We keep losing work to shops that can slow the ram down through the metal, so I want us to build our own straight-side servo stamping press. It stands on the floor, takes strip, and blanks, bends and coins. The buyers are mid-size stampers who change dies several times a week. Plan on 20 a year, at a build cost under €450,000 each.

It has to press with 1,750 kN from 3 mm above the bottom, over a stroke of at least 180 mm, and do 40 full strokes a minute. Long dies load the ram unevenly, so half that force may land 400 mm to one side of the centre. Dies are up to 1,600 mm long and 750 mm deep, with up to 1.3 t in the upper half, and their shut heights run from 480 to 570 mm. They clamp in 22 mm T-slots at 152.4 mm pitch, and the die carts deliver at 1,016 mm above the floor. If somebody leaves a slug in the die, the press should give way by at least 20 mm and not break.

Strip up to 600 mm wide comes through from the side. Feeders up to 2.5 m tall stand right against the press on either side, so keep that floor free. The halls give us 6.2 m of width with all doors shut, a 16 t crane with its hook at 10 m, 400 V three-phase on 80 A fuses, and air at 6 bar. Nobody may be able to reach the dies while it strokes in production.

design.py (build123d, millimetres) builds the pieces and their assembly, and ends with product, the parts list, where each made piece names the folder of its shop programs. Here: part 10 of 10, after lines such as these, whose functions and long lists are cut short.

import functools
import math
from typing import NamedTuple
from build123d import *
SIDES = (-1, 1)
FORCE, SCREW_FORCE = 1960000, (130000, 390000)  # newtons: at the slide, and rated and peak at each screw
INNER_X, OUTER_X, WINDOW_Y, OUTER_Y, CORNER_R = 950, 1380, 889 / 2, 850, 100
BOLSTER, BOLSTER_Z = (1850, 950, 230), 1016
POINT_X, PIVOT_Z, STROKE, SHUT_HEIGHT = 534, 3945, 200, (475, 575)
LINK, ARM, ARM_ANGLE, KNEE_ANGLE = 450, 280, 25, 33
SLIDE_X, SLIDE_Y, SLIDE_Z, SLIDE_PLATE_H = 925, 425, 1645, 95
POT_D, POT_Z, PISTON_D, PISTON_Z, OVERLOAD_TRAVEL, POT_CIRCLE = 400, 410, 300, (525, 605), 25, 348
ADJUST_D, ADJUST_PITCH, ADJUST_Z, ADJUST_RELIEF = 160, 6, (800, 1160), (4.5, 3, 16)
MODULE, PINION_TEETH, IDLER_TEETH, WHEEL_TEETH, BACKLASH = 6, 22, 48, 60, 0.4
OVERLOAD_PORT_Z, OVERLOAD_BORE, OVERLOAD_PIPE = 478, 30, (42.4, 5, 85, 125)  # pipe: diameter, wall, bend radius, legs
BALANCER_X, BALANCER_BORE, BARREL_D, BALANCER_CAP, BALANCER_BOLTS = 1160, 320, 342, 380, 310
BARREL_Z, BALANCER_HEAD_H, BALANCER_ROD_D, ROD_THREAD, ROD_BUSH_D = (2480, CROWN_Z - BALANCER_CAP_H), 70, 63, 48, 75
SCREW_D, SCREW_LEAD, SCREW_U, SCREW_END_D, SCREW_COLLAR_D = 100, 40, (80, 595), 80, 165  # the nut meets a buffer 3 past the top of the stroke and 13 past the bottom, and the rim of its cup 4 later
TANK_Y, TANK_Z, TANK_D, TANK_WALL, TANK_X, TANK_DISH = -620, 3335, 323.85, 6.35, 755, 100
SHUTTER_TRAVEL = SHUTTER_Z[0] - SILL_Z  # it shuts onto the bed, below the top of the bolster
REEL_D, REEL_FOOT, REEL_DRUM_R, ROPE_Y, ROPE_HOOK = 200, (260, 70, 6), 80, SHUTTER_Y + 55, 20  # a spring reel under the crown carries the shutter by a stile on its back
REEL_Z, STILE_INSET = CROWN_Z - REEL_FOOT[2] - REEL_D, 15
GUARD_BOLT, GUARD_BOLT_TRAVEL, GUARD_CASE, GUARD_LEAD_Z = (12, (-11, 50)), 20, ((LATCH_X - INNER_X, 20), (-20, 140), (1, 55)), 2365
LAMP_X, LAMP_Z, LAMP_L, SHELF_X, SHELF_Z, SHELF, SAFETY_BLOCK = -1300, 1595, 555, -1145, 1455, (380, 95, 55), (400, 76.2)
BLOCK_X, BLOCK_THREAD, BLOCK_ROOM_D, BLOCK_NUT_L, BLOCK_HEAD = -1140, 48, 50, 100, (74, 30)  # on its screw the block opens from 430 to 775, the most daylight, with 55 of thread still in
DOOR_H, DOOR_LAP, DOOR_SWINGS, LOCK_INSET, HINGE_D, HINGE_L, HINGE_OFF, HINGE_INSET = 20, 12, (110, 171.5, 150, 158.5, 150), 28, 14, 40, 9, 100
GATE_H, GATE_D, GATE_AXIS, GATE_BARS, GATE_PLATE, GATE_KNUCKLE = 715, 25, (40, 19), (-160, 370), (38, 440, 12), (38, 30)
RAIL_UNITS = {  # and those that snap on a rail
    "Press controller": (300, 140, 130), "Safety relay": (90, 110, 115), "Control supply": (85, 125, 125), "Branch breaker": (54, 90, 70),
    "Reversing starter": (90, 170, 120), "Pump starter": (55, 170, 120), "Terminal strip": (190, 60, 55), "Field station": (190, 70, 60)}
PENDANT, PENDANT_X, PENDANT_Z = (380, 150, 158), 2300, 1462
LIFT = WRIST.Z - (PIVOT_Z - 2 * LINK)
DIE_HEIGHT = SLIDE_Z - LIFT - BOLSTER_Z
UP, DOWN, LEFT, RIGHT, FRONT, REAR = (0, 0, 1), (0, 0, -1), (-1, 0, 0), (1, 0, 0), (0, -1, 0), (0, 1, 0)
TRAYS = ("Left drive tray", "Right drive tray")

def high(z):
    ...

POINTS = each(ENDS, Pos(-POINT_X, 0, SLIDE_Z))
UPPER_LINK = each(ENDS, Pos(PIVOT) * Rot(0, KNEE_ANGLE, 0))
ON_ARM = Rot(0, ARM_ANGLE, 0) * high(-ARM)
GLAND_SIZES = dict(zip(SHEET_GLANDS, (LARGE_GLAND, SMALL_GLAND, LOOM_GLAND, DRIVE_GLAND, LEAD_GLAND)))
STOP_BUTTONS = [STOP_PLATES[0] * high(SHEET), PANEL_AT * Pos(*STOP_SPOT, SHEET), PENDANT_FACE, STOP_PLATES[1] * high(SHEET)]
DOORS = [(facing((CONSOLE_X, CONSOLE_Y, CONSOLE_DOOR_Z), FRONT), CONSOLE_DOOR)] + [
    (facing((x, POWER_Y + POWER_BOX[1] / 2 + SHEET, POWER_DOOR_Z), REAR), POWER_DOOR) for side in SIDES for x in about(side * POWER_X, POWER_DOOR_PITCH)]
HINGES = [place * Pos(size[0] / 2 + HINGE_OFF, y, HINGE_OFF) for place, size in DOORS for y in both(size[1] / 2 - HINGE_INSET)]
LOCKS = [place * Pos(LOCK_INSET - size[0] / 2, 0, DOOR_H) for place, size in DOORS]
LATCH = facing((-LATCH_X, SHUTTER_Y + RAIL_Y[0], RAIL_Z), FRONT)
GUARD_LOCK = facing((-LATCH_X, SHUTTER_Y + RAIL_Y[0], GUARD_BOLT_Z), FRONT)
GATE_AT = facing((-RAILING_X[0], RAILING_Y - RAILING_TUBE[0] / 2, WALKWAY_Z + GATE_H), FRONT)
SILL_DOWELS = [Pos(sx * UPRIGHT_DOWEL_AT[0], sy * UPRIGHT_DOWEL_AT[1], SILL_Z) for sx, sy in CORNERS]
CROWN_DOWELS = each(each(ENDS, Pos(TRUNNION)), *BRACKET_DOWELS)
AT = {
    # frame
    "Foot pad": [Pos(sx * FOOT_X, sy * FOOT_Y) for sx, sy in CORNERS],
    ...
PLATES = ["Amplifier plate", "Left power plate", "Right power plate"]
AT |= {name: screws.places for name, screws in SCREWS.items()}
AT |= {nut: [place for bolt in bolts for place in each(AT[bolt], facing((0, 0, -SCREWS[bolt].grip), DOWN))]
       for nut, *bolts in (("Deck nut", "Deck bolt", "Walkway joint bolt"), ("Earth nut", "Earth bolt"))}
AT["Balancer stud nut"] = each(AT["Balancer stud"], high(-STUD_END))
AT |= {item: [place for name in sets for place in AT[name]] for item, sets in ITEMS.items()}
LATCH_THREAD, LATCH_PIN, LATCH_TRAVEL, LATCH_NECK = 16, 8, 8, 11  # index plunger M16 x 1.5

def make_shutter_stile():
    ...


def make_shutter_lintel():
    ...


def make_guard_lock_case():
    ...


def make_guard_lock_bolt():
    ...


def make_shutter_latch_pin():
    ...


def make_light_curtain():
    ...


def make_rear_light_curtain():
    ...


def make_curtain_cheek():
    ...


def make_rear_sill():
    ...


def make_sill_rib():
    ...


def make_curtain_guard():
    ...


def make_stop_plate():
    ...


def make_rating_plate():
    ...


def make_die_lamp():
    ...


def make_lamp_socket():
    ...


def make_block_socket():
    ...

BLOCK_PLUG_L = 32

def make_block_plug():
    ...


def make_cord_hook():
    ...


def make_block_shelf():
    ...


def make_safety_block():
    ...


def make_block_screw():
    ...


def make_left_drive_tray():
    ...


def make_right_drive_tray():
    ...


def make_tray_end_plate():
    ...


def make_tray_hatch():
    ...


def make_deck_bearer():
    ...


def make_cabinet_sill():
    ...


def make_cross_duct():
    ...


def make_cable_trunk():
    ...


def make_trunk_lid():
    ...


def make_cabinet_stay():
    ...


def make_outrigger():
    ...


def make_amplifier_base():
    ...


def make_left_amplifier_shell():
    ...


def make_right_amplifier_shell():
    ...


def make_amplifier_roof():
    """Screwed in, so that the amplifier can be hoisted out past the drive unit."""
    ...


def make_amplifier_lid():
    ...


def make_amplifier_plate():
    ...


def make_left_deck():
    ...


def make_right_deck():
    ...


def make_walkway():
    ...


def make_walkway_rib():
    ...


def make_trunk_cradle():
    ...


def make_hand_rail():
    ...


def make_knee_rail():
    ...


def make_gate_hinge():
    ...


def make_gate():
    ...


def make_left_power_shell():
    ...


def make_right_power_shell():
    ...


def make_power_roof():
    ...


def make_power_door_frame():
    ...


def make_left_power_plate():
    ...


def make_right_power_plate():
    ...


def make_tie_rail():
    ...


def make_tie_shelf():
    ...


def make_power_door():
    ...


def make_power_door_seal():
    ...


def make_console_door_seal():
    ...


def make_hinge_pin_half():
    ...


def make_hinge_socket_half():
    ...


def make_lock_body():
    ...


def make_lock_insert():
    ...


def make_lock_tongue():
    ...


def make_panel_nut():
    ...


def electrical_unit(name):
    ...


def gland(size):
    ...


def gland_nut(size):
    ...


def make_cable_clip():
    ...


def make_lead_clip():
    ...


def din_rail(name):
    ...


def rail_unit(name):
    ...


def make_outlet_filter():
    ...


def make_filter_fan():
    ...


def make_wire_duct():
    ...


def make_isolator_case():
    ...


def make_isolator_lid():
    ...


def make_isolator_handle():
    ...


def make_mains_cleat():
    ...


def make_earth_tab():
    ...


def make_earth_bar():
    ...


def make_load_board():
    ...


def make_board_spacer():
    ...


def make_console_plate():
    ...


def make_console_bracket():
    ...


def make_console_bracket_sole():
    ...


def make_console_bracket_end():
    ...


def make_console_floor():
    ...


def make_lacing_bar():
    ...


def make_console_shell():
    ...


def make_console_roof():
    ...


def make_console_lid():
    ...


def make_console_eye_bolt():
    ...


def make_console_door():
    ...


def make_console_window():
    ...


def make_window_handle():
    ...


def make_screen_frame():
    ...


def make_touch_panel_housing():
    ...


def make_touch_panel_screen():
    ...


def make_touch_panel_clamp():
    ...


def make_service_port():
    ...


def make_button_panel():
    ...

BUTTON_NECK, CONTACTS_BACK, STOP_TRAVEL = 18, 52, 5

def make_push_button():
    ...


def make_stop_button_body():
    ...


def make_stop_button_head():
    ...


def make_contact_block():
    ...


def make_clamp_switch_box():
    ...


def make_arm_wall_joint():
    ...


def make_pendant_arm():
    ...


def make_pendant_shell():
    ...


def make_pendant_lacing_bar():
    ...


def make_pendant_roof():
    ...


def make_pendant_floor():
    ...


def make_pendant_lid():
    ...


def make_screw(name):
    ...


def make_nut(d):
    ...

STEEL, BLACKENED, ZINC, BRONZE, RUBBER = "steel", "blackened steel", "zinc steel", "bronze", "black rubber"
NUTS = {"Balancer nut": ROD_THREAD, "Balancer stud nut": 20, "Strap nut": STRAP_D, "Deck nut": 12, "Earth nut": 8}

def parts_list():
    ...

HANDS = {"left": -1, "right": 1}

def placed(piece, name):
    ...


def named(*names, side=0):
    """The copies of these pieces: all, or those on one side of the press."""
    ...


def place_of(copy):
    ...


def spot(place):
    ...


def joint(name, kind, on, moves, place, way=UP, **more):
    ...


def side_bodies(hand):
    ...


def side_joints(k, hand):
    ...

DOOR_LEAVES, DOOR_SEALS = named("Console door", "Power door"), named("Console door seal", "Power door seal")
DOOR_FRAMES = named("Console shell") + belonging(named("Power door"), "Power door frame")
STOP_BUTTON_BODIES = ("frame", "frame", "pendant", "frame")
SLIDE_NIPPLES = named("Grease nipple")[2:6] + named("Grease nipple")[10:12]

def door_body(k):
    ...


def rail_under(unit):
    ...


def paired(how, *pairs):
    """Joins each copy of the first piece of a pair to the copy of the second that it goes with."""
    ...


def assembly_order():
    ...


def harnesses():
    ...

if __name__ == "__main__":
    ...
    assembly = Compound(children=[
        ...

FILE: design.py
        *placed(make_shutter_latch_pin(), "Shutter latch pin"),  # Shutter latch pin

        *placed(make_shutter_stile(), "Shutter stile"),  # Shutter stile
        *placed(make_shutter_lintel(), "Shutter lintel"),  # Shutter lintel
        *placed(make_guard_lock_case(), "Guard lock case"),  # Guard lock case
        *placed(make_guard_lock_bolt(), "Guard lock bolt"),  # Guard lock bolt
        *placed(make_light_curtain(), "Light curtain"),  # Light curtain
        *placed(make_rear_light_curtain(), "Rear light curtain"),  # Rear light curtain
        *placed(make_curtain_cheek(), "Curtain cheek"),  # Curtain cheek
        *placed(make_rear_sill(), "Rear sill"),  # Rear sill
        *placed(make_sill_rib(), "Sill rib"),  # Sill rib
        *placed(make_curtain_guard(), "Curtain guard"),  # Curtain guard
        *placed(make_stop_plate(), "Stop plate"),  # Stop plate
        *placed(make_rating_plate(), "Rating plate"),  # Rating plate
        *placed(make_die_lamp(), "Die lamp"),  # Die lamp
        *placed(make_lamp_socket(), "Lamp socket"),  # Lamp socket
        *placed(make_cord_hook(), "Cord hook"),  # Cord hook
        *placed(make_block_shelf(), "Block shelf"),  # Block shelf
        *placed(make_safety_block(), "Safety block"),  # Safety block
        *placed(make_block_screw(), "Block screw"),  # Block screw
        *placed(make_block_socket(), "Block socket"),  # Block socket
        *placed(make_block_plug(), "Block plug"),  # Block plug
        *placed(make_left_drive_tray(), "Left drive tray"),  # Left drive tray
        *placed(make_right_drive_tray(), "Right drive tray"),  # Right drive tray
        *placed(make_tray_end_plate(), "Tray end plate"),  # Tray end plate
        *placed(make_tray_hatch(), "Tray hatch"),  # Tray hatch
        *placed(make_cabinet_sill(), "Cabinet sill"),  # Cabinet sill
        *placed(make_outrigger(), "Outrigger"),  # Outrigger
        *placed(make_amplifier_base(), "Amplifier base"),  # Amplifier base
        *placed(make_left_amplifier_shell(), "Left amplifier shell"),  # Left amplifier shell
        *placed(make_right_amplifier_shell(), "Right amplifier shell"),  # Right amplifier shell
        *placed(make_amplifier_roof(), "Amplifier roof"),  # Amplifier roof
        *placed(make_amplifier_lid(), "Amplifier lid"),  # Amplifier lid
        *placed(make_amplifier_plate(), "Amplifier plate"),  # Amplifier plate
        *placed(make_left_deck(), "Left deck"),  # Left deck
        *placed(make_right_deck(), "Right deck"),  # Right deck
        *placed(make_deck_bearer(), "Deck bearer"),  # Deck bearer
        *placed(make_walkway(), "Walkway"),  # Walkway
        *placed(make_walkway_rib(), "Walkway rib"),  # Walkway rib
        *placed(make_trunk_cradle(), "Trunk cradle"),  # Trunk cradle
        *placed(make_hand_rail(), "Hand rail"),  # Hand rail
        *placed(make_knee_rail(), "Knee rail"),  # Knee rail
        *placed(make_gate_hinge(), "Gate hinge"),  # Gate hinge
        *placed(make_gate(), "Gate"),  # Gate
        *placed(make_left_power_shell(), "Left power shell"),  # Left power shell
        *placed(make_right_power_shell(), "Right power shell"),  # Right power shell
        *placed(make_power_roof(), "Power roof"),  # Power roof
        *placed(make_power_door_frame(), "Power door frame"),  # Power door frame
        *placed(make_left_power_plate(), "Left power plate"),  # Left power plate
        *placed(make_right_power_plate(), "Right power plate"),  # Right power plate
        *placed(make_tie_rail(), "Tie rail"),  # Tie rail
        *placed(make_tie_shelf(), "Tie shelf"),  # Tie shelf
        *placed(make_power_door(), "Power door"),  # Power door
        *placed(make_power_door_seal(), "Power door seal"),  # Power door seal
        *placed(make_cabinet_stay(), "Cabinet stay"),  # Cabinet stay
        *placed(make_cross_duct(), "Cross duct"),  # Cross duct
        *placed(make_cable_trunk(), "Cable trunk"),  # Cable trunk
        *placed(make_trunk_lid(), "Trunk lid"),  # Trunk lid
        *placed(make_filter_fan(), "Filter fan"),  # Filter fan
        *placed(make_outlet_filter(), "Outlet filter"),  # Outlet filter
        *placed(make_hinge_pin_half(), "Hinge pin half"),  # Hinge pin half
        *placed(make_hinge_socket_half(), "Hinge socket half"),  # Hinge socket half
        *placed(make_lock_body(), "Lock body"),  # Lock body
        *placed(make_lock_insert(), "Lock insert"),  # Lock insert
        *placed(make_lock_tongue(), "Lock tongue"),  # Lock tongue
        *placed(electrical_unit("Main breaker"), "Main breaker"),  # Main breaker
        *placed(electrical_unit("Line contactor"), "Line contactor"),  # Line contactor
        *placed(make_isolator_case(), "Isolator case"),  # Isolator case
        *placed(make_isolator_lid(), "Isolator lid"),  # Isolator lid
        *placed(make_isolator_handle(), "Isolator handle"),  # Isolator handle
        *placed(make_mains_cleat(), "Mains cleat"),  # Mains cleat
        *placed(make_earth_tab(), "Earth tab"),  # Earth tab
        *placed(make_earth_bar(), "Earth bar"),  # Earth bar
        *placed(electrical_unit("Control transformer"), "Control transformer"),  # Control transformer
        *placed(din_rail("Long rail"), "Long rail"),  # Long rail
        *placed(din_rail("Middle rail"), "Middle rail"),  # Middle rail
        *placed(din_rail("Short rail"), "Short rail"),  # Short rail
        *placed(make_wire_duct(), "Wire duct"),  # Wire duct
        *placed(rail_unit("Press controller"), "Press controller"),  # Press controller
        *placed(rail_unit("Safety relay"), "Safety relay"),  # Safety relay
        *placed(rail_unit("Control supply"), "Control supply"),  # Control supply
        *placed(rail_unit("Branch breaker"), "Branch breaker"),  # Branch breaker
        *placed(rail_unit("Terminal strip"), "Terminal strip"),  # Terminal strip
        *placed(rail_unit("Reversing starter"), "Reversing starter"),  # Reversing starter
        *placed(electrical_unit("Line reactor"), "Line reactor"),  # Line reactor
        *placed(electrical_unit("Supply module"), "Supply module"),  # Supply module
        *placed(electrical_unit("Capacitor bank"), "Capacitor bank"),  # Capacitor bank
        *placed(rail_unit("Pump starter"), "Pump starter"),  # Pump starter
        *placed(electrical_unit("Servo amplifier"), "Servo amplifier"),  # Servo amplifier
        *placed(rail_unit("Field station"), "Field station"),  # Field station
        *placed(make_load_board(), "Load board"),  # Load board
        *placed(make_board_spacer(), "Board spacer"),  # Board spacer
        *placed(gland(GLAND_SIZES["Large gland"]), "Large gland"),  # Large gland
        *placed(gland(GLAND_SIZES["Small gland"]), "Small gland"),  # Small gland
        *placed(gland(GLAND_SIZES["Loom gland"]), "Loom gland"),  # Loom gland
        *placed(gland(GLAND_SIZES["Drive gland"]), "Drive gland"),  # Drive gland
        *placed(gland(GLAND_SIZES["Lead gland"]), "Lead gland"),  # Lead gland
        *placed(gland_nut(GLAND_SIZES["Large gland"]), "Large gland nut"),  # Large gland nut
        *placed(gland_nut(GLAND_SIZES["Small gland"]), "Small gland nut"),  # Small gland nut
        *placed(gland_nut(GLAND_SIZES["Loom gland"]), "Loom gland nut"),  # Loom gland nut
        *placed(gland_nut(GLAND_SIZES["Drive gland"]), "Drive gland nut"),  # Drive gland nut
        *placed(gland_nut(GLAND_SIZES["Lead gland"]), "Lead gland nut"),  # Lead gland nut
        *placed(make_cable_clip(), "Cable clip"),  # Cable clip
        *placed(make_lead_clip(), "Lead clip"),  # Lead clip
        *placed(make_console_plate(), "Console plate"),  # Console plate
        *placed(make_console_bracket(), "Console bracket"),  # Console bracket
        *placed(make_console_bracket_sole(), "Console bracket sole"),  # Console bracket sole
        *placed(make_console_bracket_end(), "Console bracket end"),  # Console bracket end
        *placed(make_console_floor(), "Console floor"),  # Console floor
        *placed(make_console_shell(), "Console shell"),  # Console shell
        *placed(make_lacing_bar(), "Lacing bar"),  # Lacing bar
        *placed(make_console_roof(), "Console roof"),  # Console roof
        *placed(make_console_lid(), "Console lid"),  # Console lid
        *placed(make_console_eye_bolt(), "Console eye bolt"),  # Console eye bolt
        *placed(make_console_door(), "Console door"),  # Console door
        *placed(make_console_door_seal(), "Console door seal"),  # Console door seal
        *placed(make_console_window(), "Console window"),  # Console window
        *placed(make_window_handle(), "Window handle"),  # Window handle
        *placed(make_screen_frame(), "Screen frame"),  # Screen frame
        *placed(make_touch_panel_housing(), "Touch panel housing"),  # Touch panel housing
        *placed(make_touch_panel_screen(), "Touch panel screen"),  # Touch panel screen
        *placed(make_touch_panel_clamp(), "Touch panel clamp"),  # Touch panel clamp
        *placed(make_service_port(), "Service port"),  # Service port
        *placed(make_button_panel(), "Button panel"),  # Button panel
        *placed(make_push_button(), "Push button"),  # Push button
        *placed(make_stop_button_body(), "Stop button body"),  # Stop button body
        *placed(make_stop_button_head(), "Stop button head"),  # Stop button head
        *placed(make_contact_block(), "Push button contacts"),  # Push button contacts
        *placed(make_contact_block(), "Stop button contacts"),  # Stop button contacts
        *placed(make_panel_nut(), "Lock nut"),  # Lock nut
        *placed(make_clamp_switch_box(), "Clamp switch box"),  # Clamp switch box
        *placed(make_arm_wall_joint(), "Arm wall joint"),  # Arm wall joint
        *placed(make_pendant_arm(), "Pendant arm"),  # Pendant arm
        *placed(make_pendant_shell(), "Pendant shell"),  # Pendant shell
        *placed(make_pendant_lacing_bar(), "Pendant lacing bar"),  # Pendant lacing bar
        *placed(make_pendant_roof(), "Pendant roof"),  # Pendant roof
        *placed(make_pendant_floor(), "Pendant floor"),  # Pendant floor
        *placed(make_pendant_lid(), "Pendant lid"),  # Pendant lid
        *placed(make_screw("Foot screw"), "Foot screw"),  # Foot screw
        *placed(make_screw("Bolster screw"), "Bolster screw"),  # Bolster screw
        *placed(make_screw("Gib screw"), "Gib screw"),  # Gib screw
        *placed(make_screw("Drip tray screw"), "Drip tray screw"),  # Drip tray screw
        *placed(make_screw("Load gauge screw"), "Load gauge screw"),  # Load gauge screw
        *placed(make_screw("Crown lid screw"), "Crown lid screw"),  # Crown lid screw
        *placed(make_screw("Pivot cover screw"), "Pivot cover screw"),  # Pivot cover screw
        *placed(make_screw("Pivot pin screw"), "Pivot pin screw"),  # Pivot pin screw
        *placed(make_screw("Port cover screw"), "Port cover screw"),  # Port cover screw
        *placed(make_screw("Guide screw"), "Guide screw"),  # Guide screw
        *placed(make_screw("Keeper screw"), "Keeper screw"),  # Keeper screw
        *placed(make_screw("Slide plate screw"), "Slide plate screw"),  # Slide plate screw
        *placed(make_screw("Liner screw"), "Liner screw"),  # Liner screw
        *placed(make_screw("Stop ring screw"), "Stop ring screw"),  # Stop ring screw
        *placed(make_screw("Point cap screw"), "Point cap screw"),  # Point cap screw
        *placed(make_screw("Gear cover screw"), "Gear cover screw"),  # Gear cover screw
        *placed(make_screw("Adjusting motor screw"), "Adjusting motor screw"),  # Adjusting motor screw
        *placed(make_screw("Overload pump screw"), "Overload pump screw"),  # Overload pump screw
        *placed(make_screw("Scale screw"), "Scale screw"),  # Scale screw
        *placed(make_screw("Balancer stud"), "Balancer stud"),  # Balancer stud
        *placed(make_screw("Drive bracket bolt"), "Drive bracket bolt"),  # Drive bracket bolt
        *placed(make_screw("Trunnion screw"), "Trunnion screw"),  # Trunnion screw
        *placed(make_screw("Seal cover screw"), "Seal cover screw"),  # Seal cover screw
        *placed(make_screw("Ball nut screw"), "Ball nut screw"),  # Ball nut screw
        *placed(make_screw("Sleeve screw"), "Sleeve screw"),  # Sleeve screw
        *placed(make_screw("Shield screw"), "Shield screw"),  # Shield screw
        *placed(make_screw("Pulley bolt"), "Pulley bolt"),  # Pulley bolt
        *placed(make_screw("Buffer bolt"), "Buffer bolt"),  # Buffer bolt
        *placed(make_screw("Flange screw"), "Flange screw"),  # Flange screw
        *placed(make_screw("Jack screw"), "Jack screw"),  # Jack screw
        *placed(make_screw("Shoe screw"), "Shoe screw"),  # Shoe screw
        *placed(make_screw("Drum screw"), "Drum screw"),  # Drum screw
        *placed(make_screw("Motor shelf bolt"), "Motor shelf bolt"),  # Motor shelf bolt
        *placed(make_screw("Servo motor screw"), "Servo motor screw"),  # Servo motor screw
        *placed(make_screw("Brake plate bolt"), "Brake plate bolt"),  # Brake plate bolt
        *placed(make_screw("Brake bracket screw"), "Brake bracket screw"),  # Brake bracket screw
        *placed(make_screw("Brake chamber screw"), "Brake chamber screw"),  # Brake chamber screw
        *placed(make_screw("Brake valve screw"), "Brake valve screw"),  # Brake valve screw
        *placed(make_screw("Saddle bolt"), "Saddle bolt"),  # Saddle bolt
        *placed(make_screw("Pipe flange bolt"), "Pipe flange bolt"),  # Pipe flange bolt
        *placed(make_screw("Port flange screw"), "Port flange screw"),  # Port flange screw
        *placed(make_screw("Valve bracket bolt"), "Valve bracket bolt"),  # Valve bracket bolt
        *placed(make_screw("Hose clamp screw"), "Hose clamp screw"),  # Hose clamp screw
        *placed(make_screw("Manifold screw"), "Manifold screw"),  # Manifold screw
        *placed(make_screw("Distributor screw"), "Distributor screw"),  # Distributor screw
        *placed(make_screw("Divider screw"), "Divider screw"),  # Divider screw
        *placed(make_screw("Lubrication unit bolt"), "Lubrication unit bolt"),  # Lubrication unit bolt
        *placed(make_screw("Large cover screw"), "Large cover screw"),  # Large cover screw
        *placed(make_screw("Small cover screw"), "Small cover screw"),  # Small cover screw
        *placed(make_screw("Long cover screw"), "Long cover screw"),  # Long cover screw
        *placed(make_screw("Mounting screw"), "Mounting screw"),  # Mounting screw
        *placed(make_screw("Small mounting screw"), "Small mounting screw"),  # Small mounting screw
        *placed(make_screw("Platform bolt"), "Platform bolt"),  # Platform bolt
        *placed(make_screw("Console bolt"), "Console bolt"),  # Console bolt
        *placed(make_screw("Rail screw"), "Rail screw"),  # Rail screw
        *placed(make_screw("Reel screw"), "Reel screw"),  # Reel screw
        *placed(make_screw("Guard lock screw"), "Guard lock screw"),  # Guard lock screw
        *placed(make_screw("Rear curtain screw"), "Rear curtain screw"),  # Rear curtain screw
        *placed(make_screw("Rating plate screw"), "Rating plate screw"),  # Rating plate screw
        *placed(make_screw("Tray bolt"), "Tray bolt"),  # Tray bolt
        *placed(make_screw("Hatch screw"), "Hatch screw"),  # Hatch screw
        *placed(make_screw("Gate bolt"), "Gate bolt"),  # Gate bolt
        *placed(make_screw("Cabinet screw"), "Cabinet screw"),  # Cabinet screw
        *placed(make_screw("Unit screw"), "Unit screw"),  # Unit screw
        *placed(make_screw("Earth bolt"), "Earth bolt"),  # Earth bolt
        *placed(make_screw("Isolator lid screw"), "Isolator lid screw"),  # Isolator lid screw
        *placed(make_screw("Frame earth stud"), "Frame earth stud"),  # Frame earth stud
        *placed(make_screw("Bond screw"), "Bond screw"),  # Bond screw
        *placed(make_screw("Board screw"), "Board screw"),  # Board screw
        *placed(make_screw("Lead clip screw"), "Lead clip screw"),  # Lead clip screw
        *placed(make_screw("Tongue screw"), "Tongue screw"),  # Tongue screw
        *placed(make_screw("Console floor bolt"), "Console floor bolt"),  # Console floor bolt
        *placed(make_screw("Touch panel screw"), "Touch panel screw"),  # Touch panel screw
        *placed(make_screw("Panel screw"), "Panel screw"),  # Panel screw
        *placed(make_screw("Service port screw"), "Service port screw"),  # Service port screw
        *placed(make_screw("Window handle screw"), "Window handle screw"),  # Window handle screw
        *placed(make_nut(NUTS["Deck nut"]), "Deck nut"),  # Deck nut
        *placed(make_nut(NUTS["Earth nut"]), "Earth nut"),  # Earth nut
        *placed(make_nut(NUTS["Balancer stud nut"]), "Balancer stud nut"),  # Balancer stud nut
    ])

    product = {
        "name": "Two-point straight-side servo stamping press, 1,960 kN",
        "yearly": 20,
        "pieces": parts_list(),
        "bodies": {
            "frame": named("Bed"),
            **side_bodies("left"),
            "slide": named("Slide", "Slide plate", "Slide plate screw", "Slide liner", "Liner screw", "Overload cylinder", "Stop ring",
                           "Stop ring screw", "Thrust ring", "Point cap", "Point cap screw", "Idler pin", "Gear cover", "Gear cover screw", "Adjusting motor case",
                           "Adjusting motor screw", "Overload pump", "Overload pump screw", "Scale head", "Scale head screw", "Scale bracket", "Scale bracket screw",
                           "Balancer rod", "Balancer piston", "Balancer piston seal", "Balancer nut", "Piston O-ring", "Slide dowel", "Liner shim", "Overload stem",
                           "Stem washer", "Pipe fitting", "Overload pipe", "Guide tape", "Rod washer") + SLIDE_NIPPLES + named("Oil adapter")[4:6],
            "pinion": named("Adjusting motor shaft", "Adjusting pinion", "Pinion key"),
            **side_bodies("right"),
            "shutter": named("Shutter bar", "Shutter panel", "Shutter handle", "Shutter sill", "Shutter stile", "Shutter tag"),
            "guard bolt": named("Guard lock bolt"),
            "shutter latch": named("Shutter latch pin"),
            "gate": named("Gate"),
            "isolator": named("Isolator handle"),
            "pendant": named("Pendant arm", "Pendant shell", "Pendant lacing bar", "Pendant roof", "Pendant floor", "Pendant lid", "Pendant roof screw", "Pendant lid screw") + [
                copy for copy in named("Push button", "Push button contacts", "Stop button body", "Stop button contacts")
                if place_of(copy).position.X > PENDANT_X - PENDANT[0]],
            **{f"door {k}": door_body(k) for k in range(1, len(DOORS) + 1)},
            **{f"lock {k}": [f"Lock insert-{k}", f"Lock tongue-{k}", f"Tongue screw-{k}"] for k in range(1, len(LOCKS) + 1)},
            **{f"stop {k}": [head] for k, head in enumerate(named("Stop button head"), 1)},
        },
        "joins": [
            *paired("press", ("Guide bush", "Plunger guide"), ("Pivot bush", "Triangular link"), ("Link bush", "Lower link"), ("Eye bush", "Rod eye"),
                    ("Trunnion bush", "Bearing housing"), ("Sleeve bush", "Guide sleeve"), ("Idler bush", "Idler"), ("Balancer bush", "Balancer head"),
                    ("Thrust ring", "Point cap"), ("Idler pin", "Slide"), ("Shaft seal", "Seal cover"), ("Screw buffer", "Ball screw"),
                    ("Needle bearing", "Seal cover"), ("Adjusting pinion", "Adjusting motor shaft"), ("Pulley flange", "Motor pulley"),
                    ("Tube wiper", "Guide sleeve"), ("Eye dowel", "Push tube"), ("Bolster dowel", "Bed"), ("Slide dowel", "Slide")),
            *paired("press", ("Screw locking ring", "Ball screw"), ("Screw locking ring", "Screw pulley"),
                    ("Motor locking ring", "Servo motor shaft"), ("Motor locking ring", "Motor pulley")),  # they slide in, and their own screws wedge them tight
            *[[fitting, pipe, "crimp"] for side in SIDES for pipe in named("Overload pipe", side=side) for fitting in named("Pipe fitting", side=side)],  # each fitting's nut presses a cutting ring into the pipe
            *paired("glue", ("Brake lining", "Brake shoe"), ("Drain spout", "Guide sleeve"), ("Console window", "Console door"), ("Touch panel screen", "Touch panel housing"),
                    ("Shutter tag", "Shutter panel")),
            *[[pad, foot, "glue"] for pad, foot in zip(named("Foot pad"), ("Right-hand foot-2", "Left-hand foot-2", "Left-hand foot-1", "Right-hand foot-1"))],  # shims under the pads level the press
            *paired("weld", ("Motor plate", "Motor shelf"), ("Motor gusset", "Motor plate"), ("Motor gusset", "Motor shelf"), ("Tank end", "Tank shell"),
                    ("Tank socket", "Tank shell"), ("Tank outlet", "Tank shell"), ("Shutter panel", "Shutter bar"), ("Shutter handle", "Shutter bar"),
                    ("Shutter sill", "Shutter bar"), ("Shutter stile", "Shutter panel"), ("Curtain cheek", "Rear sill"), ("Sill rib", "Rear sill"),
                    ("Walkway rib", "Walkway"), ("Trunk cradle", "Walkway"), ("Knee rail", "Hand rail"), ("Walkway rib", "Hand rail"),
                    ("Lacing bar", "Console shell"), ("Outrigger", "Cabinet sill"), ("Outrigger", "Amplifier base"), ("Amplifier base", "Cabinet sill"),
                    ("Console bracket", "Console plate"), ("Console bracket sole", "Console bracket"), ("Console bracket end", "Console bracket"),
                    ("Console floor", "Console shell"), ("Console roof", "Console shell"), ("Pendant roof", "Pendant shell"), ("Pendant floor", "Pendant shell"),
                    ("Pendant lacing bar", "Pendant shell")),
            *[[copy, f"{name}-1", "weld"] for name, side in zip(TRAYS, SIDES) for copy in named("Tray end plate", "Cabinet sill", "Cross duct", side=side)],
            *[[copy, f"{hand.title()} deck-1", "weld"] for hand, side in HANDS.items() for copy in named("Deck bearer", side=side)],
            *[[tab, sheet, "weld"] for tab, sheet in zip(named("Earth tab"), DOOR_LEAVES[1:] + DOOR_FRAMES[1:])],
            *[[copy, f"{hand.title()} power shell-1", "weld"] for hand, side in HANDS.items()
              for copy in named("Left deck", "Right deck", "Power roof", "Power door frame", *PLATES[1:], "Tie shelf", "Cabinet stay", side=side)],
            *[[copy, f"{hand.title()} amplifier shell-1", "weld"] for hand, side in HANDS.items()
              for copy in named("Amplifier base", "Amplifier plate", side=side)],
            *[[rail, floor, "weld"] for rail, floor in zip(named("Tie rail"), named("Amplifier base", "Left deck", "Right deck"))],
            *[[copy, shell, "snap"] for name in ("Filter fan", "Outlet filter")
              for copy, shell in zip(named(name), named("Left amplifier shell", "Right amplifier shell", "Left power shell", "Right power shell"))],
            *[[unit, rail_under(unit), "snap"] for unit in named(*RAIL_UNITS)],
            *[[seal, leaf, "glue"] for seal, leaf in zip(DOOR_SEALS, DOOR_LEAVES)],
            *[[flange, pipe, "weld"] for flange, pipe in zip(named("Port flange"), named("Left air pipe", "Right air pipe"))],
            *[[half, owners[k // 2], "weld"] for name, owners in (("Hinge pin half", DOOR_FRAMES), ("Hinge socket half", DOOR_LEAVES)) for k, half in enumerate(named(name))],
            *[[dowel, casting, "press"] for dowel, casting in zip(named("Frame dowel"), ["Bed-1"] * len(SILL_DOWELS) + ["Crown-1"] * len(CROWN_DOWELS))],
            ["Safety block-1", "Block shelf-1", "rests"], ["Waste can-1", "Bed-1", "rests"],
        ],
        "joints": [
            joint("stroke", "slide", "frame", "left plunger", AT["Guide bush"][0], range=[-LIFT, STROKE - LIFT]),  # the right plunger and the gibs guide it too
            joint("die height", "slide", "left plunger", "slide", POINTS[0] * high(ADJUST_Z[1]), range=[height - DIE_HEIGHT for height in SHUT_HEIGHT]),
            joint("right point", "slide", "slide", "right plunger", POINTS[1] * high(ADJUST_Z[1]), DOWN, range=[height - DIE_HEIGHT for height in SHUT_HEIGHT]),
            joint("adjusting motor", "hinge", "slide", "pinion", AT["Adjusting pinion"][0]),
            *[one for k, hand in enumerate(HANDS) for one in side_joints(k, hand)],
            joint("shutter latch", "slide", "frame", "shutter latch", LATCH, range=[0, LATCH_TRAVEL], holds_by=named("Shutter latch body", "Shutter latch pin")),
            joint("shutter", "slide", "frame", "shutter", AT["Shutter bar"][0], range=[-SHUTTER_TRAVEL, 0], after={"shutter latch": LATCH_TRAVEL},
                  holds_by=named("Shutter latch pin", "Shutter panel")),
            joint("guard lock", "slide", "frame", "guard bolt", GUARD_LOCK, DOWN, range=[0, GUARD_BOLT_TRAVEL], after={"shutter latch": LATCH_TRAVEL, "shutter": -SHUTTER_TRAVEL},
                  holds_by=named("Guard lock case", "Guard lock bolt")),
            joint("gate", "hinge", "frame", "gate", GATE_AT * Pos(GATE_AXIS[0], 0, GATE_AXIS[1]), FRONT, range=[0, 90], holds_by=named("Gate hinge", "Gate")),
            joint("isolator", "hinge", "frame", "isolator", AT["Isolator handle"][0], range=[0, 90], holds_by=named("Isolator lid", "Isolator handle")),
            joint("pendant swing", "hinge", "frame", "pendant", AT["Pendant arm"][0], range=[-90, 0], holds_by=named("Arm wall joint", "Pendant arm")),
            *[joint(f"door {k}", "hinge", "frame", f"door {k}", hinge, REAR, range=[0, DOOR_SWINGS[k - 1]], after={f"lock {k}": 90}, lifts_off=True, holds_by="hand")
              for k, hinge in enumerate(HINGES[::2], 1)],
            *[joint(f"lock {k}", "hinge", f"door {k}", f"lock {k}", lock, range=[0, 90], holds_by=[f"Lock body-{k}", f"Lock insert-{k}"]) for k, lock in enumerate(LOCKS, 1)],
            *[joint(f"stop {k}", "slide", body, f"stop {k}", button, DOWN, range=[0, STOP_TRAVEL], holds_by=[f"Stop button body-{k}", f"Stop button head-{k}"])
              for k, (body, button) in enumerate(zip(STOP_BUTTON_BODIES, STOP_BUTTONS), 1)],
        ],
        "stops": [
            {"joint": "shutter", "at": -SHUTTER_TRAVEL, "between": ["Shutter sill-1", "Bed-1"]},
            {"joint": "shutter", "at": 0, "between": ["Shutter stile-1", "Spring reel-1"]},
            {"joint": "gate", "at": 0, "between": ["Gate-1", "Hand rail-2"]},
            *[{"joint": f"{hand} overload", "at": at, "between": named("Overload piston", stop, side=side)}
              for hand, side in HANDS.items() for at, stop in ((0, "Stop ring"), (-OVERLOAD_TRAVEL, "Overload cylinder"))],
        ],
        "loops": [{"between": [f"{hand} {body}", f"{hand} knuckle"], "at": spot(UPPER_LINK[k] * pin), "axis": REAR}
                  for k, hand in enumerate(HANDS) for body, pin in (("lower link", high(-LINK)), ("push tube", ON_ARM))],
        "couples": [
            *[{"follows": f"{hand} screw", "drive": f"{hand} screw travel", "ratio": -360 / SCREW_LEAD, "between": named("Ball screw", "Ball nut", side=side), "unit": True}
              for hand, side in HANDS.items()],
            *[{"follows": f"{hand} motor", "drive": f"{hand} screw", "between": named("Motor pulley", "Screw pulley", side=side), "belt": belt}
              for hand, side in HANDS.items() for belt in named("Timing belt", side=side)],
            {"follows": "left adjuster", "drive": "die height", "ratio": 360 / ADJUST_PITCH, "between": ["Adjusting screw-1", "Plunger-1"]},
            {"follows": "left idler", "drive": "left adjuster", "ratio": -WHEEL_TEETH / IDLER_TEETH, "between": ["Idler-1", "Adjusting wheel-1"]},
            {"follows": "adjusting motor", "drive": "left idler", "ratio": -IDLER_TEETH / PINION_TEETH, "between": ["Adjusting pinion-1", "Idler-1"]},
            {"follows": "right idler", "drive": "adjusting motor", "ratio": -PINION_TEETH / IDLER_TEETH, "between": ["Idler-2", "Adjusting pinion-1"]},
            {"follows": "right adjuster", "drive": "right idler", "ratio": -IDLER_TEETH / WHEEL_TEETH, "between": ["Adjusting wheel-2", "Idler-2"]},
            {"follows": "right point", "drive": "right adjuster", "ratio": ADJUST_PITCH / 360, "between": ["Plunger-2", "Adjusting screw-2"]},
        ],
        "drives": [
            # 320 N m, 960 at peak, through belts of 3 : 1 and a lead of 40, together 87% efficient. With 0.35 kg m2 at the motor, 48 strokes of 200 a minute
            # take 265 N m on average and 1500 rpm at most; 88 strokes of 33 take all of the 320 N m. The balancers carry the weight.
            # At the top of the stroke, with the tank drained, slide and die turn each drum with 1210 N m. Its brake holds 2700 at a friction of 0.4, and 2025 at 0.3.
            *[{"joint": f"{hand} screw travel", "by": named("Servo motor case", "Servo motor shaft", side=side), "rated": SCREW_FORCE[0], "peak": SCREW_FORCE[1], "speed": 333, "brake": True}
              for hand, side in HANDS.items()],
            # 590 N m through gears of 60 : 22 and two screws that are 5% efficient with their thrust rings
            {"joint": "die height", "by": named("Adjusting motor case", "Adjusting motor shaft"), "rated": 80000, "peak": 160000, "speed": 0.9, "brake": True},
            # springs drive the shoes onto the drum, and air draws them back
            *[{"joint": f"brake shoe-{k}", "by": [f"Brake chamber-{k}", f"Brake chamber rod-{k}"], "rated": 15000, "peak": 15000, "speed": 20, "brake": False} for k in range(1, 5)],
        ],
        "tools": [{"on": "Slide plate-1", "at": [0, 0, SLIDE_Z], "payload_kg": 1500}],
        "carries": [{"on": ["Bolster-1"], "newtons": 30000}],  # a die set of 3 t
        # Mains, 400 V 72 A: padlockable isolator on the rear left upright, breaker set to 72 A, two contactors in series, reactor, supply module.
        # Its 600 V link and the capacitor bank feed both amplifiers through fuses, and these their motors: 85 A each, 255 at peak torque. The mains give only the mean power;
        # the bank takes back what the motors brake away twice a stroke. It discharges itself once the contactors drop, and the doors open only with a key.
        # Branches: adjusting motor, 3.3 A, by a 10 A breaker and the reversing starter; oil pump, 1.2 A, by its own starter; transformer and 24 V 20 A supply by a 10 A breaker.
        # Control cables take 24 V, the field bus and both safety circuits to a station in each cabinet and in the console; a motion bus joins the controller to each amplifier.
        # The left and the right side each have their own fused output of the 24 V supply, and their own terminals on the strip.
        # The four stop buttons lie in series on two channels; the safety relay then drops both contactors, the amplifiers' torque and the reversing starter, and the brakes close.
        # The slide strokes only with the shutter shut and locked and the rear curtain clear; the lock lets go once both amplifiers report standstill.
        # With the shutter up it only inches, at 10 mm/s, on the pendant's two buttons and with the front curtain clear.
        # It reads the stations' safe inputs (curtains, shutter, guard lock, two-hand buttons) over the bus, and resets only while both contactors' mirror contacts are closed.
        # Each amplifier reads its motor's encoder and two limit switches, and feeds its fan. Each front station works one brake valve and the cabinet's fan,
        # and the right one the balancer regulator: the tank's pressure is set and read at the console, and the press stops if it strays.
        # Down the uprights: front left, curtain, stop button, shutter switch, guard lock and die clamp valve; front right, curtain, pendant, console and tank valve; rear left, curtain, lamp, the safety
        # block's plug, load gauge, scale and overload switch; rear right, curtain, stop button, blow-off valves, service unit, load gauge, scale and the oil divider's switch.
        # Oil, 2 litres a minute at 30 bar: from the unit in the bed up the rear right upright to the divider, and on to each pivot pin (thence through the links to
        # knee, drive and wrist pins and the ball nut), bearing housing, plunger guide and pair of slide posts. It runs back by the spouts, the crown's floor, the drip trays
        # and the bed's galleries. The trough round the bolster drains into the waste can.
        # Air: from the service unit to the blow-off manifold, the die clamp valve and the distributor, which feeds the balancer regulator, both brake valves and the overload pump.
        # Behind its own check valve the tank is a closed spring, 5 bar at the top of the stroke and 7.1 at most at the bottom, and stays charged at lock-out or if its hose bursts.
        # With the slide at rest the console opens that valve to lower the pressure through the regulator; it empties the tank only with the slide at the bottom.
        # Brake chambers: released by air from their brake valve. Die lamp: 24 V, 0.6 A from its socket.
        "harnesses": harnesses(),
        # the safety block cannot reach the dies until its plug is pulled
        "cables": [{"d": 3, "finish": STEEL, "through": [["frame", [BLOCK_X + SAFETY_BLOCK[0] / 2, WINDOW_Y - SHELF[1] / 2, SHELF_Z + 15], RIGHT],
                                                         ["frame", [-925, 450, 1400], REAR], ["frame", spot(AT["Block plug"][0] * high(BLOCK_PLUG_L)), LEFT]]},
                   {"d": 3, "finish": STEEL, "through": [["frame", [0, ROPE_Y, REEL_Z], DOWN],  # the reel pays it out and pulls with 500 N
                                                         ["shutter", [0, ROPE_Y, REEL_Z - ROPE_HOOK], DOWN]]}],
        "order": assembly_order(),
        "show": [
            {"move": {"stroke": STROKE - LIFT}, "seconds": 0.4},
            *[{"move": {"stroke": end}, "seconds": 0.65} for end in (-LIFT, STROKE - LIFT) * 2],
            {"move": {"die height": 60, "shutter latch": LATCH_TRAVEL}, "seconds": 0.9},
            {"move": {"shutter": -SHUTTER_TRAVEL}, "seconds": 0.8},
            {"move": {"guard lock": GUARD_BOLT_TRAVEL}, "seconds": 0.1},
            *[{"move": {"stroke": end}, "seconds": 0.65} for end in (-LIFT, STROKE - LIFT)],
        ],
        "spec": {
            "size": [5560, 2615, 4700],
            "grams": 39900000,  # without oil and dies
            "volts": 400, "watts": 50000,
            "mates": [["Bolster-1", "T-slot 22"], ["Slide plate-1", "T-slot 22"]],
            "work": [{"drive": "left screw travel", "by": "motor", "out": "stroke", "travel": STROKE, "newtons": FORCE / 2, "rated": SCREW_FORCE[1]}],  # only over the last 3 of the travel
            "flows": [{"of": "air", "bar": 5, "in": [0, TANK_Y, TANK_Z], "out": [BALANCER_X, -105, BARREL_Z[0] + 15], "bore": 20},
                      {"of": "oil", "bar": 153, "in": spot(AT["Pipe fitting"][2]), "out": [POINT_X, 60, SLIDE_Z + OVERLOAD_PORT_Z], "bore": 28}],
            "loads": [{"on": "Bolster-1", "newtons": FORCE, "way": DOWN, "at": [0, 0, BOLSTER_Z]}, {"on": "Slide plate-1", "newtons": FORCE, "way": UP, "at": [0, 0, SLIDE_Z]},
                      {"in": "Tank shell-1", "bar": 9}, {"in": "Balancer barrel-1", "bar": 9}, {"in": "Overload cylinder-1", "bar": 153}],
        },
    }
